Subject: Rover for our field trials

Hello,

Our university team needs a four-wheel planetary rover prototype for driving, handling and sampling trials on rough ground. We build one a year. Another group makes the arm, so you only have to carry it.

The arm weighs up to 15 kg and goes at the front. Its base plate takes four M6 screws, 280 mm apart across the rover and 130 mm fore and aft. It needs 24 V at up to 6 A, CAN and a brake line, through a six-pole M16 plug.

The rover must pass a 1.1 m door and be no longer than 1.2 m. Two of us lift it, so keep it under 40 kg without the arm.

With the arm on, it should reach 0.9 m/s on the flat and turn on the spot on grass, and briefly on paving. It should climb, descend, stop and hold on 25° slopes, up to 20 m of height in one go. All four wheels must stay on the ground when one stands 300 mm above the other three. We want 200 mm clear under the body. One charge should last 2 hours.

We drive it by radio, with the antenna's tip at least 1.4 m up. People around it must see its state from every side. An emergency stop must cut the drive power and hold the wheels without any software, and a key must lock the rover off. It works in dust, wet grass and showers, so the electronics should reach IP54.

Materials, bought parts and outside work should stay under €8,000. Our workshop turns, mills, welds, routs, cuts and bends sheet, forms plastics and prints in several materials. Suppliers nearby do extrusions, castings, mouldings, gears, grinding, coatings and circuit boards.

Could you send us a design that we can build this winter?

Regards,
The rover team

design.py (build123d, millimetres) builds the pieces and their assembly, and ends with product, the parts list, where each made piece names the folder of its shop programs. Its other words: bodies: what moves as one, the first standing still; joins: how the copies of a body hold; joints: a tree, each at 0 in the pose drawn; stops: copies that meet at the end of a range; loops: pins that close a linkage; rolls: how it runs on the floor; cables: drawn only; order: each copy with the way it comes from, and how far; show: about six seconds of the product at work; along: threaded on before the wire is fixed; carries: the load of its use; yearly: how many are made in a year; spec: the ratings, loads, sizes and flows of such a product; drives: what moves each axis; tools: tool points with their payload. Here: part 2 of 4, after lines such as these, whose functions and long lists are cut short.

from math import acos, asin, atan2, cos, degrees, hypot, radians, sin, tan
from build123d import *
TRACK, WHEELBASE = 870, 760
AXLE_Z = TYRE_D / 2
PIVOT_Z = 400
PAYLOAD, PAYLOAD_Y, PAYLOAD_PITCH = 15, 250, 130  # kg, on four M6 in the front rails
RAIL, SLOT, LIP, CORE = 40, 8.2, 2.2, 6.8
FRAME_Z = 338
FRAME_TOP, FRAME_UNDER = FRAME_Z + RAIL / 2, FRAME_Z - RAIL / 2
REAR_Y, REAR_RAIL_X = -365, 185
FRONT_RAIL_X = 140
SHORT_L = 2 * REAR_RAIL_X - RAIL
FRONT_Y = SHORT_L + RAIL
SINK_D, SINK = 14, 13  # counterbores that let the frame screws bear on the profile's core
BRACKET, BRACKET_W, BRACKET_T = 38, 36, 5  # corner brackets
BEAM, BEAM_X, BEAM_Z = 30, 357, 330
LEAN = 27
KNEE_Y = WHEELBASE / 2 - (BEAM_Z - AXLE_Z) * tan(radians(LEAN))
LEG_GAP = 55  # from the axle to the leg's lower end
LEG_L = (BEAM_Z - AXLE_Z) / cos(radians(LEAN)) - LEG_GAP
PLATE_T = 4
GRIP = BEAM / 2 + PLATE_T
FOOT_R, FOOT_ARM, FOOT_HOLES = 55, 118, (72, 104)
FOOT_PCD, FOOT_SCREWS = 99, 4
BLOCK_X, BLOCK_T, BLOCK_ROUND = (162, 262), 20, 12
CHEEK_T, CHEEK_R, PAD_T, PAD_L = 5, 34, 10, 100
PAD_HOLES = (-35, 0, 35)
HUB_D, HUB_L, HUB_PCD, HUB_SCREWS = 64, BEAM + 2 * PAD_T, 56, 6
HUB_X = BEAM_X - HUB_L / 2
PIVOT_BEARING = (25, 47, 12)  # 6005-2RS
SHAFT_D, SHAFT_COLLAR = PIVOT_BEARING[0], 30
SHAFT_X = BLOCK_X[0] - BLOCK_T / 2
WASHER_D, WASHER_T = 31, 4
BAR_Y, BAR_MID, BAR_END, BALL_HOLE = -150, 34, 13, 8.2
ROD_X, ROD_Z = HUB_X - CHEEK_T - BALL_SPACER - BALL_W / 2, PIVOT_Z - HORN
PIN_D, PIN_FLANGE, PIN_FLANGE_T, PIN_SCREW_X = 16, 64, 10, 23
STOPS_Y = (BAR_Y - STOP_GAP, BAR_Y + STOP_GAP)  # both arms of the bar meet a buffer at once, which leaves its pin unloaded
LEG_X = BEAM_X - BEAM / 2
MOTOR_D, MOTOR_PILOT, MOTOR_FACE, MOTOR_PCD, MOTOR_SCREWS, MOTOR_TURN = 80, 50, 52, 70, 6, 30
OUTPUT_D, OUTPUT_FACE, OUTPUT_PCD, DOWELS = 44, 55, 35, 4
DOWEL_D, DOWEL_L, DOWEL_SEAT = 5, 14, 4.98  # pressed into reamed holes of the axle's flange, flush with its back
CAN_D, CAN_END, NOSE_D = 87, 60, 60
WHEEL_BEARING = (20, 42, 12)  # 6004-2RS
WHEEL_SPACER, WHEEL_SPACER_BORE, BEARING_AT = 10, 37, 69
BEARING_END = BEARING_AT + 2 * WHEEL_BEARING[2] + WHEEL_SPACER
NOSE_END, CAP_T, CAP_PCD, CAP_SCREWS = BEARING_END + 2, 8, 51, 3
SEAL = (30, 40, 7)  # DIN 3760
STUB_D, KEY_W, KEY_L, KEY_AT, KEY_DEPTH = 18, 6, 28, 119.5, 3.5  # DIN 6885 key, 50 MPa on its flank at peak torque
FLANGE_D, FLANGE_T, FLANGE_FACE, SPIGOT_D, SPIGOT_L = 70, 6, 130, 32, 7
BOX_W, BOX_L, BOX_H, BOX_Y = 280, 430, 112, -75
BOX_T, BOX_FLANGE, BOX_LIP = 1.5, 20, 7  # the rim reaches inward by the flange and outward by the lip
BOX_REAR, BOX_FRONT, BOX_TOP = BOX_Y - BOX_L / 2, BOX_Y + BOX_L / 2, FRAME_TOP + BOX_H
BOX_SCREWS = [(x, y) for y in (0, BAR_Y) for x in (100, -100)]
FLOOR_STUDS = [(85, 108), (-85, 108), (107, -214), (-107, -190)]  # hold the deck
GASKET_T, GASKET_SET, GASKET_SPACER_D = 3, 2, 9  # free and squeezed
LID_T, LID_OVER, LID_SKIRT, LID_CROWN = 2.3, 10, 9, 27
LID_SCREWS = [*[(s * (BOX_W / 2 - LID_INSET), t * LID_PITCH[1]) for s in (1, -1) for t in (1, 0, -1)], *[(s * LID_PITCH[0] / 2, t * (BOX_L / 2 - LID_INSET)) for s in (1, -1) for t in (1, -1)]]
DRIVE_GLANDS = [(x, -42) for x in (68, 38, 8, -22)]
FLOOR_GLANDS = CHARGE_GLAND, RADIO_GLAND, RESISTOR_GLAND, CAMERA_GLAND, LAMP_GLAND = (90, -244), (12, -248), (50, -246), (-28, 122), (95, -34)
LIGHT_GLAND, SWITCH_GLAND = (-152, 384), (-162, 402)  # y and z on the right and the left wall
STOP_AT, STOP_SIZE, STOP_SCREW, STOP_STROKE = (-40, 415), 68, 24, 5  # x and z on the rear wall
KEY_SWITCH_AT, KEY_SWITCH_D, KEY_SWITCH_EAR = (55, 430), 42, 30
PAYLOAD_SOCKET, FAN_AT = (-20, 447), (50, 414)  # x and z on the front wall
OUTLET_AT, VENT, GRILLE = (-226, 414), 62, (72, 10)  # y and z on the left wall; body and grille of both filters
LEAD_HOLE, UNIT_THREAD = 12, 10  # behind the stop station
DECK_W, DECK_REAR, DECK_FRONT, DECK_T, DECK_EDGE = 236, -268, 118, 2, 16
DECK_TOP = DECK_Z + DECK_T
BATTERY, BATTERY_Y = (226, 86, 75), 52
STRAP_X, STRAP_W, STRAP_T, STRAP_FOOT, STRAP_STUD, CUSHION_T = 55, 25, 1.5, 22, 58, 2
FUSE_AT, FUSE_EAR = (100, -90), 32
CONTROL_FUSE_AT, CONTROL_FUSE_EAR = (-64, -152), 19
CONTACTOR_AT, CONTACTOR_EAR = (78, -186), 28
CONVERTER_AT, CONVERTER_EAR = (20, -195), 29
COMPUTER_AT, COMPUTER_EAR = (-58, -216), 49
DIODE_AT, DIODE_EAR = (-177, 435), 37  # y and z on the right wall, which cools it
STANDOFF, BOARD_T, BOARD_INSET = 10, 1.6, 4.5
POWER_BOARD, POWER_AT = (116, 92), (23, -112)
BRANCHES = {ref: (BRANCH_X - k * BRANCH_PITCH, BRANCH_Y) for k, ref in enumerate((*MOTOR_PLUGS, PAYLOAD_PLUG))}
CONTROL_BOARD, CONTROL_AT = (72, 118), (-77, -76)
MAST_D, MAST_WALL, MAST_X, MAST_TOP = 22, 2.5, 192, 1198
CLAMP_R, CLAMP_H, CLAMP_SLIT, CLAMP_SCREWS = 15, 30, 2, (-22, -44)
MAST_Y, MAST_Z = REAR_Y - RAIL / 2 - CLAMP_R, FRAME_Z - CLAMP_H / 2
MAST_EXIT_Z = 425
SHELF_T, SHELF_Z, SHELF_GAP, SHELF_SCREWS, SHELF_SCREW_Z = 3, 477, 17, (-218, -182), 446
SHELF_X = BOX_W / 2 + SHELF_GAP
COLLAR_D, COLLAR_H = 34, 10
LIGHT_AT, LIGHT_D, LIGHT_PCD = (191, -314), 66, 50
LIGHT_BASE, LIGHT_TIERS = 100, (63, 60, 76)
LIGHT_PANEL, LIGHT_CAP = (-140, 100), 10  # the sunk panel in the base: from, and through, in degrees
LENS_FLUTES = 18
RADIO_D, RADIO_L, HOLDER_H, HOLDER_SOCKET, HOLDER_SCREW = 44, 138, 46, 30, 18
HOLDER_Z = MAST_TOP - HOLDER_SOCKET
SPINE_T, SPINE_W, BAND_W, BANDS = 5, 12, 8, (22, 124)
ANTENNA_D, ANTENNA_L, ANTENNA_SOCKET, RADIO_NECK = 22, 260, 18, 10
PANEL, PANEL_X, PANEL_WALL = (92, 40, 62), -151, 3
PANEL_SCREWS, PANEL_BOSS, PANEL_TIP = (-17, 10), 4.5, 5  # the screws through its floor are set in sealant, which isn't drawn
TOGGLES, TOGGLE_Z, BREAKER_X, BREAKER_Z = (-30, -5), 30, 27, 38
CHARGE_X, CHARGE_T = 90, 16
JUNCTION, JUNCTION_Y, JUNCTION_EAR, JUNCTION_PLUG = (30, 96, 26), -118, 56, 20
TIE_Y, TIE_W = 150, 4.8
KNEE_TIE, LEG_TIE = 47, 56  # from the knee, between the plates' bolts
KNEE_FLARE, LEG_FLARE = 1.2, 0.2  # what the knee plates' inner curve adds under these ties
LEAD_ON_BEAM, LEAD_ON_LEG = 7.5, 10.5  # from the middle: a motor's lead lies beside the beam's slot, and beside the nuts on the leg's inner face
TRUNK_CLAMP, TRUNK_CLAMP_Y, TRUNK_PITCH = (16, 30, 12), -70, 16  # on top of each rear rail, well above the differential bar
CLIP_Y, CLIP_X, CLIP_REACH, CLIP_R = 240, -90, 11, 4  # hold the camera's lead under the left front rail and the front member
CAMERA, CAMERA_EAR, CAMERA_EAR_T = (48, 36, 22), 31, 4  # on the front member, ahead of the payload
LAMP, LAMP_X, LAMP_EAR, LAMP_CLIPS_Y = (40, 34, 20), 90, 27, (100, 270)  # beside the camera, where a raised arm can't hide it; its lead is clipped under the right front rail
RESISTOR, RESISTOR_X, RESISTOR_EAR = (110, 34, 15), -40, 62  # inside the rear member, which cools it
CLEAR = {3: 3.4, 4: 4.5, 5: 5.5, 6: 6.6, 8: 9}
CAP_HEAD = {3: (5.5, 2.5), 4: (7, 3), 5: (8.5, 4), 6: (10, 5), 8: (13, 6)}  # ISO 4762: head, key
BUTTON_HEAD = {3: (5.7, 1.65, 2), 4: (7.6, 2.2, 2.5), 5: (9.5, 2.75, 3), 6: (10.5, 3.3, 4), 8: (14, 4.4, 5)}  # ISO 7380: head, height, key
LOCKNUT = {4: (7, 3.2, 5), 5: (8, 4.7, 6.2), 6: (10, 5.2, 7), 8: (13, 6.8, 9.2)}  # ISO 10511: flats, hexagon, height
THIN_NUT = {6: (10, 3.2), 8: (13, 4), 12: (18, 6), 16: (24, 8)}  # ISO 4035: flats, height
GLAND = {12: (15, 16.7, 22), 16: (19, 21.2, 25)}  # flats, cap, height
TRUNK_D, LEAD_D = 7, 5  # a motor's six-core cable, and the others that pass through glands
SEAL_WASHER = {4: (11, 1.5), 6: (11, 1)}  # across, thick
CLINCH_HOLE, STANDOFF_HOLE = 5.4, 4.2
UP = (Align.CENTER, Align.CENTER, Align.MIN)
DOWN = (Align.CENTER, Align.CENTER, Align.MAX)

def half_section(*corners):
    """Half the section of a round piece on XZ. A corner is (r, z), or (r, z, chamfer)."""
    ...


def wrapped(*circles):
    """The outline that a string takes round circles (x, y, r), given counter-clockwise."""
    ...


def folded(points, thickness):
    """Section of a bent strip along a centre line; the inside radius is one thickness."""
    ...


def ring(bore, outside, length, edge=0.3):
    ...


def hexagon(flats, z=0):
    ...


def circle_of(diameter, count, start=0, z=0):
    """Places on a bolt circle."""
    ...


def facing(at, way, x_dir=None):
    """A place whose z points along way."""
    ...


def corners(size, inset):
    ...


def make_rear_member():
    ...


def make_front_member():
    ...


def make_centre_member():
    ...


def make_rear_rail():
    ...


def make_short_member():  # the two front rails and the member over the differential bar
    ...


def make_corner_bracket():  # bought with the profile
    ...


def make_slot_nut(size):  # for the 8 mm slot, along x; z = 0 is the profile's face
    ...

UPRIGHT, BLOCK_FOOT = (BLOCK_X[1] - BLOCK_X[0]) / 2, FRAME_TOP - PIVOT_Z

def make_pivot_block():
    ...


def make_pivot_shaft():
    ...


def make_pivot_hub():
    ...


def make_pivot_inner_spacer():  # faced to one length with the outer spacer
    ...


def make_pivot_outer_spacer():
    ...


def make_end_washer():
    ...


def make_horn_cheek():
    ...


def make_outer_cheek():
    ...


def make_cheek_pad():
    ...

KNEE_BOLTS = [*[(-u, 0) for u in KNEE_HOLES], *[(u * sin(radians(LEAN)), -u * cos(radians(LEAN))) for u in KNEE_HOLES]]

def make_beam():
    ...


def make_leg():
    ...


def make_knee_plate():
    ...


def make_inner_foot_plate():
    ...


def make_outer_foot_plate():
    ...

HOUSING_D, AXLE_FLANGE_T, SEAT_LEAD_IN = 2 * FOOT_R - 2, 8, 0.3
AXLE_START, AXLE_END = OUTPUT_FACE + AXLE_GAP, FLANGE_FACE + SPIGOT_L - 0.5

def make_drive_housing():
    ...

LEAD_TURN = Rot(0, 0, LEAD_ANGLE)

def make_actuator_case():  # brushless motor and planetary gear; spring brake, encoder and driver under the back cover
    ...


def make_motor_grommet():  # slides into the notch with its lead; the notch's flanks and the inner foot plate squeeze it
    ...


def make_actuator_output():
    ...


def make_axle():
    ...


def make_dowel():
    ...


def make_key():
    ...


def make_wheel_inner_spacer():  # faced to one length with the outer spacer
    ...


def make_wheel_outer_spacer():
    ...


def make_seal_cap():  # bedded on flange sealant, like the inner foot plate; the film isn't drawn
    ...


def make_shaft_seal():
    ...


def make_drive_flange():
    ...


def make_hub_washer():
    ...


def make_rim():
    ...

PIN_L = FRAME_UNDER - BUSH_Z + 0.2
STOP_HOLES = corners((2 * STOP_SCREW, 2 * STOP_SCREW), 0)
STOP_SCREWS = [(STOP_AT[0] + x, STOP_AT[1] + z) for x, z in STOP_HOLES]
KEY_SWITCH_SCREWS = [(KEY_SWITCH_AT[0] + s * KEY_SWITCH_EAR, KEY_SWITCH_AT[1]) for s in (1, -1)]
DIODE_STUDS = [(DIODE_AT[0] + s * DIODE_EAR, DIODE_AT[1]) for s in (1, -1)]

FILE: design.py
FAN_DEPTH, OUTLET_DEPTH, LOUVRES = 18, 10, 7


def wall_filter(depth):
    """A louvred grille with its filter mat. It snaps into a window and bears on a foam seal of its own, which isn't drawn"""
    with BuildPart() as part:
        Box(GRILLE[0], GRILLE[0], GRILLE[1], align=UP)
        fillet(part.edges().filter_by(Axis.Z), 4)
        Box(VENT, VENT, depth, align=DOWN)
        with BuildSketch(Plane.XZ):
            for s in (1, -1):
                Polygon((s * VENT / 2, -BOX_T), (s * VENT / 2, -BOX_T - 7), (s * (VENT / 2 + 0.7), -BOX_T), align=None)
        extrude(amount=8, both=True)
        with Locations((0, 0, GRILLE[1])):
            with GridLocations(0, 8, 1, LOUVRES):
                Box(VENT - 6, 5, GRILLE[1] - 3, align=DOWN, mode=Mode.SUBTRACT)
        with Locations((0, 0, -depth)):
            Cylinder(VENT / 2 - 3, depth - 2, align=UP, mode=Mode.SUBTRACT)
    return part.part


def make_filter_fan():
    with BuildPart() as part:
        add(wall_filter(FAN_DEPTH))
        Cylinder(13, FAN_DEPTH, align=DOWN)
        with Locations((0, 0, -FAN_DEPTH)):
            with PolarLocations(0, 2, 0, 180):
                Box(VENT - 2, 4, 2, align=UP)
    return part.part


def make_outlet_filter():
    return wall_filter(OUTLET_DEPTH)


SOCKET_DEPTH = 14


def make_payload_socket():  # with its cap on; an O-ring lies in its flange
    with BuildPart() as part:
        revolve(half_section((0, -SOCKET_DEPTH), (8, -SOCKET_DEPTH, 1), (8, 0), (11.5, 0), (11.5, 3), (9, 3), (9, 6), (11, 6), (11, 20, 1.5), (0, 20)), Axis.Z)
    return part.part


def lid_form(grow):
    """The lid's forming shape, standing out by grow: a brim with a skirt, and a crown with a bay at each screw."""
    draft = 5
    side = grow * tan(radians(45 - draft / 2))  # at the foot of the crown
    with BuildPart() as part:
        with BuildSketch(Plane.XY.offset(-LID_SKIRT)):
            RectangleRounded(BOX_W + 2 * (LID_OVER + grow), BOX_L + 2 * (LID_OVER + grow), 12 + grow)
        extrude(amount=LID_SKIRT + grow, taper=4)
        fillet(part.edges().group_by(Axis.Z)[-1], 2 + grow)
        with BuildSketch(Plane.XY.offset(grow)) as crown:
            RectangleRounded(BOX_W - 12 + 2 * side, BOX_L - 12 + 2 * side, 14 + side)
            with Locations(*LID_SCREWS):
                Circle(16 - side, mode=Mode.SUBTRACT)
            fillet(crown.vertices().filter_by(lambda v: min(hypot(v.X - x, v.Y - y) for x, y in LID_SCREWS) < 17), 10 + side)
        extrude(amount=LID_CROWN, taper=draft)
        fillet(part.edges().group_by(Axis.Z)[-1], 4 + grow)
    return part.part


def make_lid():
    with BuildPart() as part:
        add(lid_form(LID_T))
        add(lid_form(0), mode=Mode.SUBTRACT)
        with Locations(*LID_SCREWS):
            Cylinder(2.5, 4 * LID_T, mode=Mode.SUBTRACT)
    return part.part


# ---------------------------------------------------------------- inside the box
UNIT_STUDS = [*[(FUSE_AT[0], FUSE_AT[1] + s * FUSE_EAR) for s in (1, -1)], *[(CONTACTOR_AT[0] + s * CONTACTOR_EAR, CONTACTOR_AT[1]) for s in (1, -1)],
              *[(CONVERTER_AT[0], CONVERTER_AT[1] + s * CONVERTER_EAR) for s in (1, -1)], *[(COMPUTER_AT[0] + s * COMPUTER_EAR, COMPUTER_AT[1]) for s in (1, -1)],
              *[(CONTROL_FUSE_AT[0] + s * CONTROL_FUSE_EAR, CONTROL_FUSE_AT[1]) for s in (1, -1)]]
STRAP_STUDS = [(s * STRAP_X, BATTERY_Y + t * STRAP_STUD) for s in (1, -1) for t in (1, -1)]
BOARD_POSTS = [(at[0] + x, at[1] + y) for size, at in ((POWER_BOARD, POWER_AT), (CONTROL_BOARD, CONTROL_AT)) for x, y in corners(size, BOARD_INSET)]
EAR_T, GLAND_ROOM = 2, 31


def deck_openings():
    with BuildSketch() as sketch:
        for places, d in ((BOX_SCREWS, 15), (FLOOR_STUDS, 5), (UNIT_STUDS + STRAP_STUDS, 4), (BOARD_POSTS, STANDOFF_HOLE), (FLOOR_GLANDS, GLAND_ROOM), ([(s * 75, BATTERY_Y) for s in (1, 0, -1)], 50)):
            with Locations(*places):
                Circle(d / 2)
        with Locations(((DRIVE_GLANDS[0][0] + DRIVE_GLANDS[-1][0]) / 2, DRIVE_GLANDS[0][1])):
            SlotCenterToCenter(DRIVE_GLANDS[0][0] - DRIVE_GLANDS[-1][0], GLAND_ROOM)
        for size, at in ((POWER_BOARD, POWER_AT), (CONTROL_BOARD, CONTROL_AT)):
            with Locations(at):
                RectangleRounded(size[0] - 26, size[1] - 26, 10)
    return sketch.sketch


def make_deck():
    x, z = (DECK_W - DECK_T) / 2, DECK_T / 2
    with BuildPart() as part:
        extrude(Plane.XZ.offset(-DECK_FRONT) * folded([(-x, DECK_EDGE), (-x, z), (x, z), (x, DECK_EDGE)], DECK_T), DECK_FRONT - DECK_REAR, dir=(0, -1, 0))
        extrude(deck_openings(), DECK_T, mode=Mode.SUBTRACT)
    return part.part


STRAP_H = BATTERY[2] + CUSHION_T


def make_battery_strap():
    y, z = BATTERY[1] / 2 + 0.5 + STRAP_T / 2, STRAP_T / 2
    end = BATTERY[1] / 2 + STRAP_FOOT
    with BuildPart() as part:
        extrude(Plane.YZ * folded([(-end, z), (-y, z), (-y, STRAP_H + z), (y, STRAP_H + z), (y, z), (end, z)], STRAP_T), STRAP_W / 2, both=True)
        with Locations((0, STRAP_STUD), (0, -STRAP_STUD)):
            Hole(2.5)
    return part.part


def make_battery_cushion():  # squeezed from 3 to 2
    with BuildPart() as part:
        with BuildSketch():
            RectangleRounded(STRAP_W, BATTERY[1] - 10, 2)
        extrude(amount=GASKET_T)
    return part.part


BATTERY_POLES, POLE_Z = (98, 78, -80), 58  # plus, charge, minus


def make_battery():
    with BuildPart() as part:
        Box(*BATTERY, align=UP)
        fillet(part.edges(), 4)
        with Locations(*[facing((x, -BATTERY[1] / 2, POLE_Z), (0, -1, 0)) for x in BATTERY_POLES]):
            Box(16, 12, 8, align=UP)  # keyed sockets
    return part.part


def cased(size, ear, along_x, terminals=()):
    """A cased unit with two mounting ears. terminals: (x, y, diameter, height) on its top."""
    with BuildPart() as part:
        Box(*size, align=UP)
        fillet(part.edges().filter_by(Axis.Z), 3)
        with BuildSketch():
            SlotCenterToCenter(2 * ear, 13, rotation=0 if along_x else 90)
            with PolarLocations(ear, 2, 0 if along_x else 90):
                Circle(CLEAR[4] / 2, mode=Mode.SUBTRACT)
        extrude(amount=EAR_T)
        for x, y, d, h in terminals:
            with Locations((x, y, size[2])):
                Cylinder(d / 2, h, align=UP)
    return part.part


FUSE, CONTACTOR, CONVERTER, COMPUTER = (22, 50, 18), (42, 42, 42), (30, 44, 20), (84, 90, 32)
FUSE_POLES = [(0, 15, 9, 8), (0, -15, 9, 8)]
CONTROL_FUSE, CONTROL_FUSE_POLES = (26, 15, 16), [(8, 0, 5, 4), (-8, 0, 5, 4)]
CONTACTOR_POLES = [(11, -8, 9, 8), (-11, -8, 9, 8), (0, 14, 8, 5)]
CONVERTER_POLES = [(0, 14, 8, 4), (0, -14, 8, 4)]
RESISTOR_POLE = (40, 0, 9, 4)
DIODE, DIODE_POLES = (58, 36, 16), [(17, 0, 9, 8), (-17, 0, 9, 8), (0, -12, 4, 4)]  # in, out, and the minus of its controller
COMPUTER_POLES = [(32, -8, 9, 3), (32, -34, 12, 3), (-32, 36, 9, 3), (-12, 36, 9, 3), (8, 36, 9, 3)]  # supply, network, serial, two USB


def make_main_fuse():
    return cased(FUSE, FUSE_EAR, False, FUSE_POLES)


def make_control_fuse():
    return cased(CONTROL_FUSE, CONTROL_FUSE_EAR, True, CONTROL_FUSE_POLES)


def make_contactor():
    return cased(CONTACTOR, CONTACTOR_EAR, True, CONTACTOR_POLES)


def make_blocking_diode():
    return cased(DIODE, DIODE_EAR, True, DIODE_POLES)


def make_converter():
    return cased(CONVERTER, CONVERTER_EAR, False, CONVERTER_POLES)


def make_braking_resistor():
    return cased(RESISTOR, RESISTOR_EAR, True, [RESISTOR_POLE])


def make_computer():
    with BuildPart() as part:
        add(cased(COMPUTER, COMPUTER_EAR, True, COMPUTER_POLES))
        with Locations((-8, -8, COMPUTER[2])):
            with GridLocations(7, 0, 9, 1):
                Box(4, 66, 6, align=DOWN, mode=Mode.SUBTRACT)  # cooling fins
    return part.part


RECEIVER = (44, 44, 14)


def make_satellite_receiver():
    with BuildPart() as part:
        Box(*RECEIVER, align=UP)
        fillet(part.edges().filter_by(Axis.Z), 8)
        chamfer(part.edges().group_by(Axis.Z)[-1], 2)
    return part.part


def board(size, pegs=()):
    with BuildPart() as part:
        with BuildSketch():
            Rectangle(*size)
            with Locations(*corners(size, BOARD_INSET)):
                Circle(1.6, mode=Mode.SUBTRACT)
            for peg in pegs:
                with Locations(peg):
                    Circle(1.5, mode=Mode.SUBTRACT)
        extrude(amount=BOARD_T)
    return part.part


def make_power_board():
    return board(POWER_BOARD, [(x + s * 6.2, y + 3.2) for x, y in BRANCHES.values() for s in (1, -1)])  # pegs of the Mega-Fit sockets


def make_control_board():
    return board(CONTROL_BOARD)


def make_front_lamp():  # red, yellow and green behind one milky lens
    return cased(LAMP, LAMP_EAR, True, [(0, 0, 30, 6)])


def make_camera():
    with BuildPart() as part:
        Box(*CAMERA, align=UP)
        fillet(part.edges().filter_by(Axis.Z), 5)
        Cylinder(11, 34, align=UP)
        with Locations((0, 0, 34)):
            Cone(5, 9, 3, align=DOWN, mode=Mode.SUBTRACT)
        with BuildSketch():
            SlotCenterToCenter(2 * CAMERA_EAR, 13)
            with PolarLocations(CAMERA_EAR, 2):
                Circle(CLEAR[4] / 2, mode=Mode.SUBTRACT)
        extrude(amount=CAMERA_EAR_T)
    return part.part


# ---------------------------------------------------------------- stop station, isolator and switch panel
STOP_BASE, STOP_COVER = 27, 27


def make_stop_base():
    with BuildPart() as part:
        Box(STOP_SIZE, STOP_SIZE, STOP_BASE, align=UP)
        fillet(part.edges().filter_by(Axis.Z), 7)
        with Locations(*STOP_HOLES):
            Cylinder(2, UNIT_THREAD + 1, align=UP, mode=Mode.SUBTRACT)
    return part.part


def make_stop_cover():
    with BuildPart() as part:
        Box(STOP_SIZE, STOP_SIZE, STOP_COVER, align=UP)
        fillet(part.edges().filter_by(Axis.Z), 7)
        fillet(part.edges().group_by(Axis.Z)[-1], 3)
        Cylinder(14.5, STOP_COVER + 10, align=UP)
        with Locations((0, 0, 6)):
            Cylinder(11, STOP_COVER + 4, align=UP, mode=Mode.SUBTRACT)  # 22 mm panel hole
        with Locations((0, 0, 6)):
            Cylinder(12.5, STOP_STROKE + 3, align=UP, mode=Mode.SUBTRACT)
        with Locations(*[(x, y, STOP_COVER) for x, y in corners((STOP_SIZE, STOP_SIZE), 8)]):  # the cover's own captive screws in their wells
            Cylinder(3.6, 3, align=DOWN, mode=Mode.SUBTRACT)
            with Locations((0, 0, -3)):
                Cone(3, 2.6, 2.4, align=UP)
            with PolarLocations(0, 2, 0, 180):
                Box(3.4, 0.8, 2, align=DOWN, mode=Mode.SUBTRACT)
    return part.part


def make_stop_button():
    foot, head = 6 + STOP_STROKE, STOP_COVER + 10 + STOP_STROKE + 1
    with BuildPart() as part:
        revolve(half_section((0, foot), (12.3, foot), (12.3, foot + 3), (10.9, foot + 3), (10.9, head), (20, head), (20, head + 13), (0, head + 13)), Axis.Z)
        fillet(part.edges().group_by(Axis.Z)[-1], 6)
    return part.part


KEY_SWITCH_DEPTH, KEY_SWITCH_POLE, KEY_SWITCH_FLANGE = 30, 11, 5


def isolator_flange():
    return wrapped((KEY_SWITCH_EAR, 0, 7.5), (0, 0, 27), (-KEY_SWITCH_EAR, 0, 7.5), (0, 0, 27))


def make_isolator():
    with BuildPart() as part:
        with BuildSketch():
            add(isolator_flange())
            with PolarLocations(KEY_SWITCH_EAR, 2):
                Circle(CLEAR[5] / 2, mode=Mode.SUBTRACT)
        extrude(amount=KEY_SWITCH_FLANGE)
        revolve(half_section((0, -KEY_SWITCH_DEPTH), (KEY_SWITCH_D / 2, -KEY_SWITCH_DEPTH, 2), (KEY_SWITCH_D / 2, KEY_SWITCH_FLANGE), (23, KEY_SWITCH_FLANGE), (22, 13), (13, 15), (12, 28), (0, 28)), Axis.Z)
        with Locations(*circle_of(2 * KEY_SWITCH_POLE, 2, z=-KEY_SWITCH_DEPTH)):
            Cylinder(5, 10, align=DOWN)
        revolve(half_section((0, 8), (8, 8), (8, 12), (6, 12), (6, 28), (0, 28)), Axis.Z, mode=Mode.SUBTRACT)
    return part.part


def make_isolator_key():
    with BuildPart() as part:
        revolve(half_section((0, 8.1), (7.9, 8.1), (7.9, 11.9), (5.95, 11.9), (5.95, 28), (11, 28), (11, 38), (0, 38)), Axis.Z)
        extrude(Plane.XY.offset(36) * wrapped((0, 0, 12), (0, -42, 9)), 9, dir=(0, 0, 1))
        fillet(part.edges().group_by(Axis.Z)[-1], 2)
    return part.part


BREAKER_WINDOW = (15, 36)
PANEL_BOSSES = corners(PANEL, PANEL_BOSS)


def make_switch_panel():
    w, d, h = PANEL
    with BuildPart() as part:
        Box(w, d, h, align=UP)
        fillet(part.edges().filter_by(Axis.Z), 3)
        with BuildSketch(Plane.XY.offset(PANEL_WALL)):
            Rectangle(w - 2 * PANEL_WALL, d - 2 * PANEL_WALL)
            with Locations(*PANEL_BOSSES):
                Circle(4, mode=Mode.SUBTRACT)
        extrude(amount=h, mode=Mode.SUBTRACT)
        with BuildSketch(Plane.XY.offset(h - GASKET_SET)):  # the cover bears on the bosses' tips, which limit the gasket's squeeze
            Rectangle(w, d)
            with Locations(*PANEL_BOSSES):
                Circle(PANEL_TIP / 2, mode=Mode.SUBTRACT)
        extrude(amount=GASKET_SET, mode=Mode.SUBTRACT)
        with Locations(*[(x, y, h) for x, y in PANEL_BOSSES]):
            Cylinder(1.15, 12, align=DOWN, mode=Mode.SUBTRACT)
        with Locations(*[(x, 0) for x in PANEL_SCREWS]):
            Cylinder(CLEAR[4] / 2, PANEL_WALL, align=UP, mode=Mode.SUBTRACT)
        with BuildSketch(Plane.XZ):
            with Locations(*[(x, TOGGLE_Z) for x in TOGGLES]):
                Circle(3.2)
            with Locations((BREAKER_X, BREAKER_Z)):
                Rectangle(BREAKER_WINDOW[0] + 0.4, BREAKER_WINDOW[1] + 0.4)
        extrude(amount=d, mode=Mode.SUBTRACT)
        with Locations(facing((BREAKER_X - 2, d / 2, BREAKER_Z), (0, 1, 0))):
            Cylinder(6.2, PANEL_WALL, align=DOWN, mode=Mode.SUBTRACT)  # cable gland
    return part.part


def make_switch_panel_cover():
    with BuildPart() as part:
        with BuildSketch():
            RectangleRounded(*PANEL[:2], 3)
            with Locations(*PANEL_BOSSES):
                Circle(CLEAR[3] / 2, mode=Mode.SUBTRACT)
        extrude(amount=PANEL_WALL)
        chamfer(part.faces().sort_by(Axis.Z)[-1].outer_wire().edges(), 0.6)
    return part.part


def make_panel_gasket():
    with BuildPart() as part:
        with BuildSketch():
            RectangleRounded(*PANEL[:2], 3)
            Rectangle(PANEL[0] - 4 * PANEL_BOSS, PANEL[1] - 4 * PANEL_BOSS, mode=Mode.SUBTRACT)
            with Locations(*PANEL_BOSSES):
                Circle(PANEL_TIP / 2 + 0.2, mode=Mode.SUBTRACT)
        extrude(amount=GASKET_T)
    return part.part


def make_breaker():  # snaps into its window; its splash boot lies close on the rocker
    w, h = BREAKER_WINDOW
    with BuildPart() as part:
        Box(w + 3, h + 6, 2, align=UP)
        Box(w, h, 20, align=DOWN)
        with BuildSketch(Plane.YZ):
            Polygon((-13, 2), (13, 2), (13, 7), (0, 4), (-13, 3), align=None)
            for s in (1, -1):
                Polygon((s * h / 2, -PANEL_WALL), (s * h / 2, -PANEL_WALL - 7), (s * (h / 2 + 0.7), -PANEL_WALL), align=None)
        extrude(amount=5, both=True)
    return part.part


def make_toggle():
    with BuildPart() as part:
        with Locations((0, 0, -PANEL_WALL)):
            Box(13, 8, 10, align=DOWN)
            Cylinder(3, PANEL_WALL + 4, align=UP)
            Box(10, 0.8, 15, align=DOWN)
        Cone(1.2, 1.6, 13, align=UP)
    return part.part


def make_charge_socket():
    with BuildPart() as part:
        Box(22, 38, CHARGE_T, align=UP)
        fillet(part.edges().filter_by(Axis.Y), 3)
        Hole(CLEAR[4] / 2)
        with Locations(facing((0, -19, CHARGE_T / 2), (0, -1, 0))):
            Box(18, CHARGE_T - 4, 4, align=UP)  # its sealing cap, closed
    return part.part


JUNCTION_EAR_T, PLUG_Z = 4, 15


def make_rocker_junction():  # keyed six-pole sockets: two in its side for the trunks, one in each end for a motor
    with BuildPart() as part:
        Box(*JUNCTION, align=UP)
        fillet(part.edges().group_by(Axis.Z)[-1], 5)
        with BuildSketch():
            SlotCenterToCenter(2 * JUNCTION_EAR, 14, rotation=90)
            with PolarLocations(JUNCTION_EAR, 2, 90):
                Circle(CLEAR[4] / 2, mode=Mode.SUBTRACT)
        extrude(amount=JUNCTION_EAR_T)
        with Locations(*[(-JUNCTION[0] / 2, s * JUNCTION_PLUG, PLUG_Z) for s in (1, -1)]):
            Box(20, 24, 12, mode=Mode.SUBTRACT)
        with Locations(*[(0, s * JUNCTION[1] / 2, PLUG_Z) for s in (1, -1)]):
            Box(24, 20, 12, mode=Mode.SUBTRACT)
    return part.part


PLUG_L, PLUG_NUT = 22, 7


def make_rocker_plug():
    with BuildPart() as part:
        Box(10, 23.9, 11.9, align=(Align.MIN, Align.CENTER, Align.CENTER))
        Box(PLUG_L - PLUG_NUT, 28, 16, align=(Align.MAX, Align.CENTER, Align.CENTER))
        chamfer(part.edges().group_by(Axis.X)[0], 2)
        extrude(facing((-PLUG_L, 0, 0), (1, 0, 0)) * hexagon(12), PLUG_NUT)  # clamps the cable's sheath
    return part.part


def tie(width, height, corner, aside):
    """A cable tie round a section, and round a motor's lead that lies on top of it."""
    u, v, lead = width / 2 - corner, height / 2 - corner, TRUNK_D / 2
    with BuildPart() as part:
        with BuildSketch():
            for grow, mode in ((1.2, Mode.ADD), (-0.02, Mode.SUBTRACT)):
                r = corner + grow
                add(wrapped((u, -v, r), (u, v, r), (aside, height / 2 + lead, lead + grow), (-u, v, r), (-u, -v, r)), mode=mode)
            with Locations((width / 2 + 0.5, 5 - height / 2)):
                Rectangle(4, 6, align=(Align.MIN, Align.CENTER))
        extrude(amount=TIE_W / 2, both=True)
    return part.part


def make_cable_tie():  # round the beam and the front motor's lead
    return tie(BEAM, BEAM, 2, LEAD_ON_BEAM)


def make_knee_tie():  # round the beam and its knee plates
    return tie(2 * GRIP, BEAM + KNEE_FLARE, 0.1, LEAD_ON_BEAM)


def make_leg_tie():  # round the leg and its knee plates; the bolts beside it keep it from sliding
    return tie(BEAM + LEG_FLARE, 2 * GRIP, 0.1, LEAD_ON_LEG)


def make_trunk_clamp():  # two halves that the screw draws onto both cables, drawn as one
    with BuildPart() as part:
        Box(*TRUNK_CLAMP, align=UP)
        fillet(part.edges().filter_by(Axis.X).group_by(Axis.Z)[-1], 3)
        with Locations(*[facing((0, s * TRUNK_PITCH / 2, TRUNK_CLAMP[2] / 2), (1, 0, 0)) for s in (1, -1)]):
            Hole(TRUNK_D / 2)
        Hole(CLEAR[4] / 2)
    return part.part


def make_lead_clip():
    with BuildPart() as part:
        with BuildSketch(Plane.YZ):
            with Locations((-5, 0)):
                Rectangle(CLIP_REACH + 5, EAR_T, align=(Align.MIN, Align.MIN))
            with Locations((CLIP_REACH, CLIP_R)):
                Circle(CLIP_R)
                Circle(LEAD_D / 2, mode=Mode.SUBTRACT)
        extrude(amount=5, both=True)
        Hole(CLEAR[4] / 2)
    return part.part


# ---------------------------------------------------------------- mast, radio and stack light
CLAMP_TAIL, CLAMP_JAW = CLAMP_SCREWS[1] - 9, CLAMP_SCREWS[0] - 9


def make_mast_clamp():
    """The nearer screw draws the slit shut; both screws hold the clamp on the frame."""
    with BuildPart() as part:
        with BuildSketch():
            Circle(CLAMP_R)
            Rectangle(-CLAMP_TAIL, 2 * CLAMP_R, align=(Align.MAX, Align.CENTER))
            Circle(MAST_D / 2, mode=Mode.SUBTRACT)
            Rectangle(-CLAMP_TAIL, CLAMP_SLIT, align=(Align.MAX, Align.CENTER), mode=Mode.SUBTRACT)
            with Locations((CLAMP_JAW, 0)):
                Rectangle(-CLAMP_TAIL, CLAMP_R, align=(Align.MAX, Align.MAX), mode=Mode.SUBTRACT)
        extrude(amount=CLAMP_H)
        with Locations(*[facing((x, 0, CLAMP_H / 2), (0, 1, 0)) for x in CLAMP_SCREWS]):
            Hole(CLEAR[6] / 2)
    return part.part


MAST_EXIT_D = 10


def make_mast():
    with BuildPart() as part:
        with BuildSketch():
            Circle(MAST_D / 2)
            Circle(MAST_D / 2 - MAST_WALL, mode=Mode.SUBTRACT)
        extrude(amount=MAST_TOP - MAST_Z)
        with Locations(facing((0, 0, MAST_EXIT_Z - MAST_Z), (0, -1, 0))):
            Cylinder(MAST_EXIT_D / 2, MAST_D, align=UP, mode=Mode.SUBTRACT)
        with Locations(facing((0, 0, HOLDER_Z + HOLDER_SCREW - MAST_Z), (0, 1, 0))):
            Hole(CLEAR[4] / 2)  # the holder's bolt
    return part.part


def make_mast_plug():  # with a drain hole
    rib = MAST_D / 2 - MAST_WALL + 0.2
    with BuildPart() as part:
        revolve(half_section((1.5, -2), (MAST_D / 2, -2, 0.5), (MAST_D / 2, 0), (rib, 0), (rib, 10, 0.8), (rib - 1.5, 10), (rib - 1.5, 0), (1.5, 0)), Axis.Z)
    return part.part


def make_grommet():
    r = MAST_EXIT_D / 2 + 0.15
    with BuildPart() as part:
        revolve(half_section((3.5, -5), (r - 0.5, -5), (r + 0.5, -4.2), (r, -4.2), (r, 0), (r + 1.5, 0), (r + 1.5, 1.5, 0.5), (3.5, 1.5)), Axis.Z)
    return part.part


def make_mast_collar():  # props the rear end of the light shelf
    with BuildPart() as part:
        add(ring(MAST_D + 0.1, COLLAR_D, COLLAR_H, 0.5))
        with Locations(facing((0, 0, COLLAR_H / 2), (1, 0, 0))):
            Cylinder(2, COLLAR_D, align=UP, mode=Mode.SUBTRACT)
    return part.part


SHELF_LEG = (SHELF_SCREWS[0] - 15, SHELF_SCREWS[1] + 15)  # y from and to
SHELF_LEG_H = SHELF_Z + SHELF_T - SHELF_SCREW_Z + 13


def shelf_top():
    """The light shelf's flat top, in the product's x and y, from the end of the bend outward."""
    bend, outer = SHELF_X + 2 * SHELF_T, LIGHT_AT[0] + 35
    outline = [((bend, SHELF_LEG[1]), 0), ((bend, SHELF_LEG[0]), 0), ((bend + 3, SHELF_LEG[0]), 1.4), ((bend + 3, SHELF_LEG[0] - 5), 1.4), ((SHELF_X - 1, SHELF_LEG[0] - 15), 5),
               ((SHELF_X - 1, LIGHT_AT[1] - 35), 20), ((MAST_X - 24, MAST_Y - 20), 12), ((MAST_X + 20, MAST_Y - 20), 12), ((outer, LIGHT_AT[1] - 35), 20), ((outer, LIGHT_AT[1] + 40), 20), ((bend + 16, SHELF_LEG[1]), 5)]
    with BuildSketch() as sketch:
        Polygon(*[p for p, _ in outline], align=None)
        for corner, radius in (c for c in outline if c[1]):
            fillet(sketch.vertices().sort_by_distance(corner)[0], radius)
        with Locations((MAST_X, MAST_Y)):
            Circle(MAST_D / 2 + 0.25, mode=Mode.SUBTRACT)
        with Locations(LIGHT_AT):
            Circle(6, mode=Mode.SUBTRACT)
            with PolarLocations(LIGHT_PCD / 2, 3):
                Circle(CLEAR[4] / 2, mode=Mode.SUBTRACT)
    return sketch.sketch


def make_light_shelf():
    x, z = SHELF_X + SHELF_T / 2, SHELF_T / 2
    with BuildPart() as part:
        extrude(shelf_top(), SHELF_T, dir=(0, 0, 1))
        extrude(Plane.XZ.offset(-SHELF_LEG[1]) * folded([(x, SHELF_T - SHELF_LEG_H), (x, z), (x + 3 * SHELF_T, z)], SHELF_T), SHELF_LEG[1] - SHELF_LEG[0], dir=(0, -1, 0))
        with Locations(*[facing((x, y, SHELF_SCREW_Z - SHELF_Z), (1, 0, 0)) for y in SHELF_SCREWS]):
            Cylinder(CLEAR[5] / 2, 2 * SHELF_T, mode=Mode.SUBTRACT)
    return part.part


def make_shelf_spacer():
    return ring(CLEAR[5], 14, SHELF_GAP)


def light_coupling():
    """The collar by which a tier of the stack light locks into the one below."""
    return half_section((0, 0), (0, -6), (26, -6), (26, -3), (24, -3), (24, 0))


def make_light_base():
    r = LIGHT_D / 2
    with BuildPart() as part:
        revolve(half_section((0, 0), (r + 1, 0), (r + 1, 14), (r - 3, 22), (13, 34), (11, 40), (11, 50), (r - 2, 50, 2), (r - 2, LIGHT_BASE), (0, LIGHT_BASE)), Axis.Z)
        revolve(Pos(0, 0, LIGHT_BASE) * light_coupling(), Axis.Z, mode=Mode.SUBTRACT)
        with PolarLocations(LIGHT_PCD / 2, 3):
            Cylinder(2, 12, align=UP, mode=Mode.SUBTRACT)
        panel = half_section((r - 2.8, 58), (r, 58), (r, LIGHT_BASE - 8), (r - 2.8, LIGHT_BASE - 8))
        revolve(Rot(0, 0, LIGHT_PANEL[0]) * panel, Axis.Z, LIGHT_PANEL[1], mode=Mode.SUBTRACT)
    return part.part


def make_light_tier(height, top=False):
    with BuildPart() as part:
        Cylinder(LIGHT_D / 2, height, align=UP)
        chamfer(part.edges().group_by(Axis.Z)[0], 0.8)
        fillet(part.edges().group_by(Axis.Z)[-1], 4 if top else 0.8)
        revolve(light_coupling(), Axis.Z)
        lens = height - LIGHT_CAP * top
        with Locations((0, 0, lens / 2)):
            with PolarLocations(LIGHT_D / 2, LENS_FLUTES):
                Box(1.2, 1.5, lens - 10, mode=Mode.SUBTRACT)
        if top:  # seam of the cap
            revolve(half_section((LIGHT_D / 2 - 0.6, lens), (LIGHT_D, lens), (LIGHT_D, lens + 1), (LIGHT_D / 2 - 0.6, lens + 1)), Axis.Z, mode=Mode.SUBTRACT)
        else:
            revolve(Pos(0, 0, height) * light_coupling(), Axis.Z, mode=Mode.SUBTRACT)
    return part.part


RADIO_STUB, HOLDER_SEAT = 12, MAST_D / 2 + 3.2


def make_radio_holder():
    r = RADIO_D / 2
    with BuildPart() as part:
        revolve(half_section((MAST_D / 2 + 0.15, 0, 0.5), (r - 6, 0), (r + 4, 16), (r + 4, HOLDER_H - 10), (r, HOLDER_H), (15.2, HOLDER_H, 0.5), (15.2, HOLDER_H - RADIO_STUB - 0.5), (9, HOLDER_H - RADIO_STUB - 0.5),
                             (9, HOLDER_SOCKET), (MAST_D / 2 + 0.15, HOLDER_SOCKET)), Axis.Z)
        with BuildSketch(Plane.XZ):
            Polygon((-r + 3, 8), (-r + 3, HOLDER_H), (-r, HOLDER_H), (-r, HOLDER_H + RADIO_L - 4), (-r - SPINE_T, HOLDER_H + RADIO_L - 4), (-r - SPINE_T, 30), align=None)
        extrude(amount=SPINE_W / 2, both=True)
        with Locations(facing((0, 0, HOLDER_SCREW), (0, 1, 0))):
            Hole(CLEAR[4] / 2)
        with Locations(*[facing((0, s * HOLDER_SEAT, HOLDER_SCREW), (0, s, 0)) for s in (1, -1)]):
            Cylinder(5.5, RADIO_D, align=UP, mode=Mode.SUBTRACT)
    return part.part


def make_radio():
    with BuildPart() as part:
        revolve(half_section((0, -RADIO_STUB), (15, -RADIO_STUB, 1), (15, 0), (RADIO_D / 2, 0, 1), (RADIO_D / 2, RADIO_L, 3), (8, RADIO_L), (8, RADIO_L + RADIO_NECK), (0, RADIO_L + RADIO_NECK)), Axis.Z)  # N connector, 5/8-24
        with Locations((0, -RADIO_D / 2, sum(BANDS) / 2)):
            Box(RADIO_D, 4, BANDS[1] - BANDS[0] - 2 * BAND_W, mode=Mode.SUBTRACT)  # flat for its signal lamps
    return part.part


def make_band():
    x, y = -RADIO_D / 2 - SPINE_T + 0.05, SPINE_W / 2 - 0.05
    with BuildPart() as part:
        with BuildSketch():
            for grow, mode in ((0.8, Mode.ADD), (0, Mode.SUBTRACT)):
                add(wrapped((0, 0, RADIO_D / 2 + grow), (x, y, 0.08 + grow), (x, -y, 0.08 + grow)), mode=mode)
            with Locations((x - 0.5, 0)):
                Rectangle(4, 8, align=(Align.MAX, Align.CENTER))
        extrude(amount=BAND_W / 2, both=True)
    return part.part


def make_antenna():
    with BuildPart() as part:
        Cylinder(ANTENNA_D / 2, ANTENNA_L, align=UP)
        fillet(part.edges().group_by(Axis.Z)[-1], 6)
        Cylinder(8, ANTENNA_SOCKET, align=UP, mode=Mode.SUBTRACT)
    return part.part

# ---------------------------------------------------------------- standard parts
def make_cap_screw(size, length):
    head, key = CAP_HEAD[size]
    with BuildPart() as part:
        revolve(half_section((0, -length), (size / 2, -length, 0.1 * size), (size / 2, 0), (head / 2, 0), (head / 2, size, 0.08 * size), (0, size)), Axis.Z)
        extrude(hexagon(key, size), -0.55 * size, mode=Mode.SUBTRACT)
    return part.part


def make_button_screw(size, length):
    head, height, key = BUTTON_HEAD[size]
    with BuildPart() as part:
        with BuildSketch(Plane.XZ):
            with BuildLine():
                Polyline((0.65 * key, height), (0, height), (0, -length), (0.4 * size, -length), (size / 2, 0.1 * size - length), (size / 2, 0), (head / 2, 0), (head / 2, 0.15 * height))
                RadiusArc((head / 2, 0.15 * height), (0.65 * key, height), -0.55 * head)
            make_face()
        revolve(axis=Axis.Z)
        extrude(hexagon(key, height), -0.6 * height, mode=Mode.SUBTRACT)
    return part.part


def make_set_screw(size, length):
    with BuildPart() as part:
        revolve(half_section((0, -length), (size / 2, -length, 0.1 * size), (size / 2, 0), (0, 0)), Axis.Z)
        extrude(hexagon(size / 2), -0.4 * length, mode=Mode.SUBTRACT)
    return part.part


def make_tapping_screw():
    with BuildPart() as part:
        revolve(half_section((0, -13), (0.3, -13), (1.45, -10.7), (1.45, 0), (2.75, 0), (2.75, 2.4, 1), (0, 2.4)), Axis.Z)
        with Locations((0, 0, 2.4), Pos(0, 0, 2.4) * Rot(0, 0, 90)):
            Box(2.8, 0.6, 1.2, align=DOWN, mode=Mode.SUBTRACT)
    return part.part


def make_locknut(size):
    flats, low, height = LOCKNUT[size]
    with BuildPart() as part:
        extrude(hexagon(flats), low)
        with Locations((0, 0, low)):
            Cone(0.47 * flats, 0.4 * flats, height - low, align=UP)
        Hole(size / 2)
    return part.part


def make_thin_nut(size):
    with BuildPart() as part:
        extrude(hexagon(THIN_NUT[size][0]), THIN_NUT[size][1])
        Hole(size / 2)
    return part.part


def make_gland(size, bore):  # tightened on its cable
    flats, cap, height = GLAND[size]
    neck = 0.8 * flats / 2
    with BuildPart() as part:
        extrude(hexagon(flats), 3.5)
        revolve(half_section((0, -8), (size / 2, -8), (size / 2, 0), (neck, 1), (neck, 5.5), (cap / 2, 5.5), (cap / 2, height - 6), (neck, height), (0, height)), Axis.Z)
        Hole(bore / 2)
    return part.part


def make_inner_ring(bearing):
    return ring(bearing[0], bearing[0] + 7, bearing[2])


def make_outer_ring(bearing):
    return ring(bearing[0] + 7.6, bearing[1], bearing[2])


def make_clinch_nut():
    with BuildPart() as part:
        revolve(half_section((2, -0.9), (CLINCH_HOLE / 2, -0.9), (CLINCH_HOLE / 2, 0), (3.95, 0), (3.95, 2), (2, 2)), Axis.Z)
    return part.part


def make_stud(size, length):  # self-clinching, flush and watertight
    with BuildPart() as part:
        revolve(half_section((0, 0), (size / 2, 0), (size / 2, length, 0.11 * size), (0, length)), Axis.Z)
    return part.part


def make_seal_washer(size):  # a steel ring with a rubber lip, drawn as one
    return ring(size, *SEAL_WASHER[size], 0.1)


def make_standoff():
    with BuildPart() as part:
        Cylinder(STANDOFF_HOLE / 2, STANDOFF, align=UP)
        Hole(1.5)
    return part.part


# ---------------------------------------------------------------- places
X, Y, Z = Vector(1, 0, 0), Vector(0, 1, 0), Vector(0, 0, 1)
RIGHT, LEFT, AHEAD, BEHIND, ABOVE, BELOW = (1, 0, 0), (-1, 0, 0), (0, 1, 0), (0, -1, 0), (0, 0, 1), (0, 0, -1)
FLIP = Rot(180, 0, 0)
SIDES = [Location(), Rot(0, 0, 180)]  # the left rocker is the right one turned round
SIGNS = (1, -1)


def up_the_leg(end):
    return Vector(0, -end * sin(radians(LEAN)), cos(radians(LEAN)))


def across(x, y, z):
    """A place on the right rocker whose z points outward and whose y points up."""
    return facing((x, y, z), RIGHT)


# Wheels in the order right front, right rear, left rear, left front; z points outward, y up the leg.
HUBS = [side * facing((LEG_X, end * WHEELBASE / 2, AXLE_Z), RIGHT, up_the_leg(end).cross(X)) for side in SIDES for end in SIGNS]
LEGS = [side * facing(Vector(BEAM_X, end * WHEELBASE / 2, AXLE_Z) + up_the_leg(end) * LEG_GAP, (-end, 0, 0), up_the_leg(end)) for side in SIDES for end in SIGNS]
KNEES = [side * facing((BEAM_X, end * KNEE_Y, BEAM_Z), (end, 0, 0), (0, end, 0)) for side in SIDES for end in SIGNS]
ROCKER_BOLTS = [side * across(BEAM_X, end * (KNEE_Y + u), BEAM_Z + v) for side in SIDES for end in SIGNS for u, v in KNEE_BOLTS]
FOOT_BOLTS = [hub * Pos(0, u, BEAM / 2) for hub in HUBS for u in FOOT_HOLES]
PIVOTS = [side * across(HUB_X, 0, PIVOT_Z) for side in SIDES]
PAD_BOLTS = [side * across(BEAM_X, u, BEAM_Z) for side in SIDES for u in PAD_HOLES]
FRAME_SEAT = RAIL / 2 - SINK
FRAME_SCREWS = [
    *[facing((s * REAR_RAIL_X, FRAME_SEAT, FRAME_Z), AHEAD) for s in SIGNS],
    *[facing((s * FRONT_RAIL_X, -FRAME_SEAT, FRAME_Z), BEHIND) for s in SIGNS],
    *[facing((s * (REAR_RAIL_X + FRAME_SEAT), BAR_Y, FRAME_Z), (s, 0, 0)) for s in SIGNS],
    *[facing((s * REAR_RAIL_X, REAR_Y - FRAME_SEAT, FRAME_Z), BEHIND) for s in SIGNS],
    *[facing((s * FRONT_RAIL_X, FRONT_Y + FRAME_SEAT, FRAME_Z), AHEAD) for s in SIGNS],
    *[facing((s * x, 0, FRAME_Z - FRAME_SEAT), BELOW) for s in SIGNS for x in BLOCK_X],
]
BRACKETS = [Pos(x, y, FRAME_Z) * Rot(0, 0, turn) for x, y, turn in (
    (REAR_RAIL_X + RAIL / 2, -RAIL / 2, 270), (-REAR_RAIL_X - RAIL / 2, -RAIL / 2, 180), (FRONT_RAIL_X - RAIL / 2, RAIL / 2, 90), (RAIL / 2 - FRONT_RAIL_X, RAIL / 2, 0),
    (SHORT_L / 2, BAR_Y - RAIL / 2, 180), (-SHORT_L / 2, BAR_Y - RAIL / 2, 270))]  # the last two keep the bar's member from turning on its screws
# Seats on a slot: z points out of the profile, x along the slot.
BRACKET_SEATS = [b * seat for b in BRACKETS for seat in (facing((RAIL / 2, 0, 0), AHEAD), facing((0, RAIL / 2, 0), RIGHT))]
BOX_SEATS = [Pos(x, y, FRAME_TOP) for x, y in BOX_SCREWS]
CLAMP_SEATS = [facing((MAST_X + x, REAR_Y - RAIL / 2, FRAME_Z), BEHIND) for x in CLAMP_SCREWS]
PIN_SEATS = [facing((s * PIN_SCREW_X, BAR_Y, FRAME_UNDER), BELOW) for s in SIGNS]
POST_SEATS = [facing((s * REAR_RAIL_X, y, FRAME_UNDER), BELOW, AHEAD) for y in STOPS_Y for s in SIGNS]
PAYLOAD_SEATS = [Pos(s * FRONT_RAIL_X, PAYLOAD_Y + t * PAYLOAD_PITCH / 2, FRAME_TOP) * Rot(0, 0, 90) for t in (-1, 1) for s in SIGNS]
CAMERA_PLACE, RESISTOR_PLACE = facing((0, FRONT_Y + RAIL / 2, FRAME_Z), AHEAD), facing((RESISTOR_X, REAR_Y + RAIL / 2, FRAME_Z), AHEAD)
LAMP_PLACE = facing((LAMP_X, FRONT_Y + RAIL / 2, FRAME_Z), AHEAD)
CAMERA_SEATS, RESISTOR_SEATS, LAMP_SEATS = ([place * Pos(s * ear, 0, 0) for s in SIGNS] for place, ear in ((CAMERA_PLACE, CAMERA_EAR), (RESISTOR_PLACE, RESISTOR_EAR), (LAMP_PLACE, LAMP_EAR)))
PANEL_SEATS = [Pos(PANEL_X + x, REAR_Y, FRAME_TOP) for x in PANEL_SCREWS]
CHARGE_SEAT = facing((CHARGE_X, REAR_Y - RAIL / 2, FRAME_Z), BEHIND)
JUNCTIONS = [Pos(s * BEAM_X, JUNCTION_Y, BEAM_Z + BEAM / 2) * side for s, side in zip(SIGNS, SIDES)]
JUNCTION_SEATS = [j * Pos(0, s * JUNCTION_EAR, 0) * Rot(0, 0, 90) for j in JUNCTIONS for s in SIGNS]
PLUGS = [j * Pos(-JUNCTION[0] / 2, s * JUNCTION_PLUG, PLUG_Z) for j in JUNCTIONS for s in SIGNS]
ENDS = (1, -1, -1, 1)  # of each wheel: front or rear
LEAD_PLUGS = [Pos(SIGNS[k // 2] * BEAM_X, JUNCTION_Y + end * JUNCTION[1] / 2, BEAM_Z + BEAM / 2 + PLUG_Z) * Rot(0, 0, -90 * end) for k, end in enumerate(ENDS)]
# Ties: y points to the lead, x to the side on which it lies.
BEAM_TIES = [facing((s * BEAM_X, TIE_Y, BEAM_Z), (0, s, 0), (-s, 0, 0)) for s in SIGNS]
KNEE_TIES = [side * facing((BEAM_X, end * (KNEE_Y - KNEE_TIE), BEAM_Z - KNEE_FLARE / 2), AHEAD, LEFT) for side in SIDES for end in SIGNS]
LEG_TIES = [hub * facing((-end * LEG_FLARE / 2, LEG_GAP + LEG_L - LEG_TIE, BEAM / 2), (0, end, 0), (end, 0, 0)) for hub, end in zip(HUBS, 2 * SIGNS)]
TRUNK_CLAMPS = [Pos(s * REAR_RAIL_X, TRUNK_CLAMP_Y, FRAME_TOP) for s in SIGNS]
CLIP_SEATS = [facing((-FRONT_RAIL_X, CLIP_Y, FRAME_UNDER), BELOW, AHEAD), facing((CLIP_X, FRONT_Y, FRAME_UNDER), BELOW, LEFT),
              *[facing((FRONT_RAIL_X, y, FRAME_UNDER), BELOW, BEHIND) for y in LAMP_CLIPS_Y]]
ROD_ENDS = [place for s in SIGNS for place in (facing((s * ROD_X, 0, ROD_Z), (s, 0, 0), BEHIND), facing((s * ROD_X, BAR_Y, ROD_Z), ABOVE, AHEAD))]
STOP_SEAT, ISOLATOR_SEAT = (facing((x, BOX_REAR, z), BEHIND) for x, z in (STOP_AT, KEY_SWITCH_AT))
STOP, ISOLATOR = (seat * Pos(0, 0, GASKET_SET) for seat in (STOP_SEAT, ISOLATOR_SEAT))
FAN_SEAT, SOCKET_SEAT = (facing((x, BOX_FRONT, z), AHEAD) for x, z in (FAN_AT, PAYLOAD_SOCKET))
DIODE_PLACE, *DIODE_SEATS = (facing((BOX_W / 2 - BOX_T, y, z), LEFT, BEHIND) for y, z in (DIODE_AT, *DIODE_STUDS))
# Screws and studs of the box, on its outside
LID_SEATS = [Pos(x, BOX_Y + y, BOX_TOP) for x, y in LID_SCREWS]
WALL_SEATS = [facing((x, BOX_REAR, z), BEHIND) for x, z in STOP_SCREWS]
EAR_SEATS = [facing((x, BOX_REAR, z), BEHIND) for x, z in KEY_SWITCH_SCREWS]
SHELF_SEATS = [facing((BOX_W / 2, y, SHELF_SCREW_Z), RIGHT) for y in SHELF_SCREWS]
PANEL_PLACE = Pos(PANEL_X, REAR_Y, FRAME_TOP)
PANEL_FACE = REAR_Y - PANEL[1] / 2
SMALL_GLANDS = [(facing((BOX_W / 2, *LIGHT_GLAND), RIGHT), BOX_T), (facing((-BOX_W / 2, *SWITCH_GLAND), LEFT), BOX_T),
                (PANEL_PLACE * facing((BREAKER_X - 2, PANEL[1] / 2, BREAKER_Z), AHEAD), PANEL_WALL), *[(facing((x, y, FRAME_TOP), BELOW), BOX_T) for x, y in FLOOR_GLANDS]]
LARGE_GLANDS = [facing((x, y, FRAME_TOP), BELOW, AHEAD) for x, y in DRIVE_GLANDS]
LIGHT = Pos(*LIGHT_AT, SHELF_Z + SHELF_T)
BATTERY_TOP = DECK_TOP + BATTERY[2]
RECEIVER_AT = Vector(STRAP_X, BATTERY_Y, DECK_TOP + STRAP_H + STRAP_T)


def on_hubs(*places):
    return [hub * place for hub in HUBS for place in places]


def on_pivots(*places):
    return [pivot * place for pivot in PIVOTS for place in places]


def at_z(z):
    return Pos(0, 0, z)


def placed(piece, places):
    return [place * piece for place in places]


if __name__ == "__main__":
    cap, button = make_cap_screw, make_button_screw
    nut_m4, nut_m6, nut_m8 = make_slot_nut(4), make_slot_nut(6), make_slot_nut(8)
    wheel_seats = on_hubs(at_z(BEARING_AT), at_z(BEARING_END - WHEEL_BEARING[2]))
    pivot_seats = on_pivots(at_z(0), at_z(HUB_L - PIVOT_BEARING[2]))
    assembly = Compound(children=[
        Pos(0, 0, FRAME_Z) * make_centre_member(),  # Centre member-1
        Pos(0, REAR_Y, FRAME_Z) * make_rear_member(),  # Rear member-1
        Pos(0, FRONT_Y, FRAME_Z) * make_front_member(),  # Front member-1
        *placed(make_rear_rail(), [facing((s * REAR_RAIL_X, REAR_Y / 2, FRAME_Z), (0, 0, s), AHEAD) for s in SIGNS]),  # Rear rail
        *placed(make_short_member(), [*[Pos(s * FRONT_RAIL_X, FRONT_Y / 2, FRAME_Z) * Rot(0, 0, 90) for s in SIGNS], Pos(0, BAR_Y, FRAME_Z)]),  # Short member
        *placed(cap(8, 45), FRAME_SCREWS),  # Frame screw
        *placed(make_corner_bracket(), BRACKETS),  # Corner bracket
        *placed(nut_m6, BRACKET_SEATS),  # Bracket slot nut
        *placed(button(6, 14), [p * at_z(BRACKET_T) for p in BRACKET_SEATS]),  # Bracket screw
        *placed(nut_m6, PAYLOAD_SEATS),  # Payload slot nut
        *placed(button(6, 8), PAYLOAD_SEATS),  # Payload screw

        *placed(make_pivot_block(), [side * across(BLOCK_X[0] + UPRIGHT, 0, PIVOT_Z) for side in SIDES]),  # Pivot block
        *placed(make_pivot_shaft(), [side * across(SHAFT_X, 0, PIVOT_Z) for side in SIDES]),  # Pivot shaft
        *placed(make_set_screw(6, 8), [Pos(s * x, 0, PIVOT_Z + SHAFT_D / 2 - groove + 8) for s in SIGNS for x, groove in zip(BLOCK_X, (1, 0.015))]),  # Shaft set screw
        *placed(make_pivot_hub(), PIVOTS),  # Pivot hub
        *placed(make_inner_ring(PIVOT_BEARING), pivot_seats),  # Pivot bearing inner ring
        *placed(make_outer_ring(PIVOT_BEARING), pivot_seats),  # Pivot bearing outer ring
        *placed(make_pivot_inner_spacer(), on_pivots(at_z(PIVOT_BEARING[2]))),  # Pivot inner spacer
        *placed(make_pivot_outer_spacer(), on_pivots(at_z(PIVOT_BEARING[2]))),  # Pivot outer spacer
        *placed(make_end_washer(), [*on_pivots(at_z(HUB_L)), facing((0, BAR_Y, FRAME_UNDER - PIN_L), BELOW)]),  # End washer
        *placed(button(8, 16), [*on_pivots(at_z(HUB_L + WASHER_T)), facing((0, BAR_Y, FRAME_UNDER - PIN_L - WASHER_T), BELOW)]),  # End screw
        *placed(make_horn_cheek(), on_pivots(at_z(-CHEEK_T))),  # Horn cheek
        *placed(make_outer_cheek(), on_pivots(at_z(HUB_L))),  # Outer cheek
        *placed(make_cheek_pad(), on_pivots(Pos(0, BEAM_Z - PIVOT_Z, 0), Pos(0, BEAM_Z - PIVOT_Z, HUB_L - PAD_T))),  # Cheek pad
        *placed(button(4, 14), on_pivots(*circle_of(HUB_PCD, HUB_SCREWS, z=HUB_L + CHEEK_T), *[p * FLIP for p in circle_of(HUB_PCD, HUB_SCREWS, z=-CHEEK_T)])),  # Hub screw
        *placed(cap(6, 70), [p * at_z(HUB_L / 2 + CHEEK_T) for p in PAD_BOLTS]),  # Cheek bolt
        *placed(make_locknut(6), [p * FLIP * at_z(HUB_L / 2 + CHEEK_T) for p in PAD_BOLTS]),  # Cheek nut

        *placed(make_beam(), [side * across(BEAM_X, 0, BEAM_Z) for side in SIDES]),  # Beam
        *placed(make_leg(), LEGS),  # Leg
        *placed(make_knee_plate(), [knee * at_z(z) for knee in KNEES for z in (BEAM / 2, -GRIP)]),  # Knee plate
        *placed(button(6, 50), [p * at_z(GRIP) for p in ROCKER_BOLTS]),  # Knee bolt
        *placed(make_locknut(6), [p * FLIP * at_z(GRIP) for p in ROCKER_BOLTS]),  # Knee nut
        *placed(make_inner_foot_plate(), on_hubs(at_z(-PLATE_T))),  # Inner foot plate
        *placed(make_outer_foot_plate(), on_hubs(at_z(BEAM))),  # Outer foot plate
        *placed(button(6, 50), [p * at_z(GRIP) for p in FOOT_BOLTS]),  # Foot bolt
        *placed(make_locknut(6), [p * FLIP * at_z(GRIP) for p in FOOT_BOLTS]),  # Foot nut
        *placed(button(4, 12), on_hubs(*circle_of(FOOT_PCD, FOOT_SCREWS, z=BEAM + PLATE_T), *[p * FLIP for p in circle_of(FOOT_PCD, FOOT_SCREWS, z=-PLATE_T)])),  # Foot screw

        *placed(make_drive_housing(), HUBS),  # Drive housing
        *placed(make_actuator_case(), HUBS),  # Wheel motor case
        *placed(make_actuator_output(), HUBS),  # Wheel motor output
        *placed(cap(4, 14), on_hubs(*circle_of(MOTOR_PCD, MOTOR_SCREWS, MOTOR_TURN, CAN_END))),  # Motor screw
        *placed(make_axle(), HUBS),  # Axle
        *placed(make_dowel(), on_hubs(*circle_of(OUTPUT_PCD, DOWELS, z=AXLE_START + AXLE_FLANGE_T - DOWEL_L))),  # Drive dowel
        *placed(make_inner_ring(WHEEL_BEARING), wheel_seats),  # Wheel bearing inner ring
        *placed(make_outer_ring(WHEEL_BEARING), wheel_seats),  # Wheel bearing outer ring
        *placed(make_wheel_inner_spacer(), on_hubs(at_z(BEARING_AT + WHEEL_BEARING[2]))),  # Wheel inner spacer
        *placed(make_wheel_outer_spacer(), on_hubs(at_z(BEARING_AT + WHEEL_BEARING[2]))),  # Wheel outer spacer
        *placed(make_seal_cap(), on_hubs(at_z(NOSE_END))),  # Seal cap
        *placed(make_shaft_seal(), on_hubs(at_z(NOSE_END + CAP_T - SEAL[2]))),  # Shaft seal
        *placed(cap(4, 16), on_hubs(*circle_of(CAP_PCD, CAP_SCREWS, z=NOSE_END + CAP_T))),  # Cap screw
        *placed(make_key(), on_hubs(Pos(STUB_D / 2 - KEY_DEPTH, 0, KEY_AT))),  # Axle key
        *placed(make_drive_flange(), HUBS),  # Drive flange
        *placed(make_hub_washer(), on_hubs(at_z(FLANGE_FACE + SPIGOT_L))),  # Hub washer
        *placed(button(6, 16), on_hubs(at_z(FLANGE_FACE + SPIGOT_L + 3))),  # Axle end screw
        *placed(make_motor_grommet(), on_hubs(LEAD_TURN)),  # Motor grommet
        *placed(make_rim(), HUBS),  # Rim
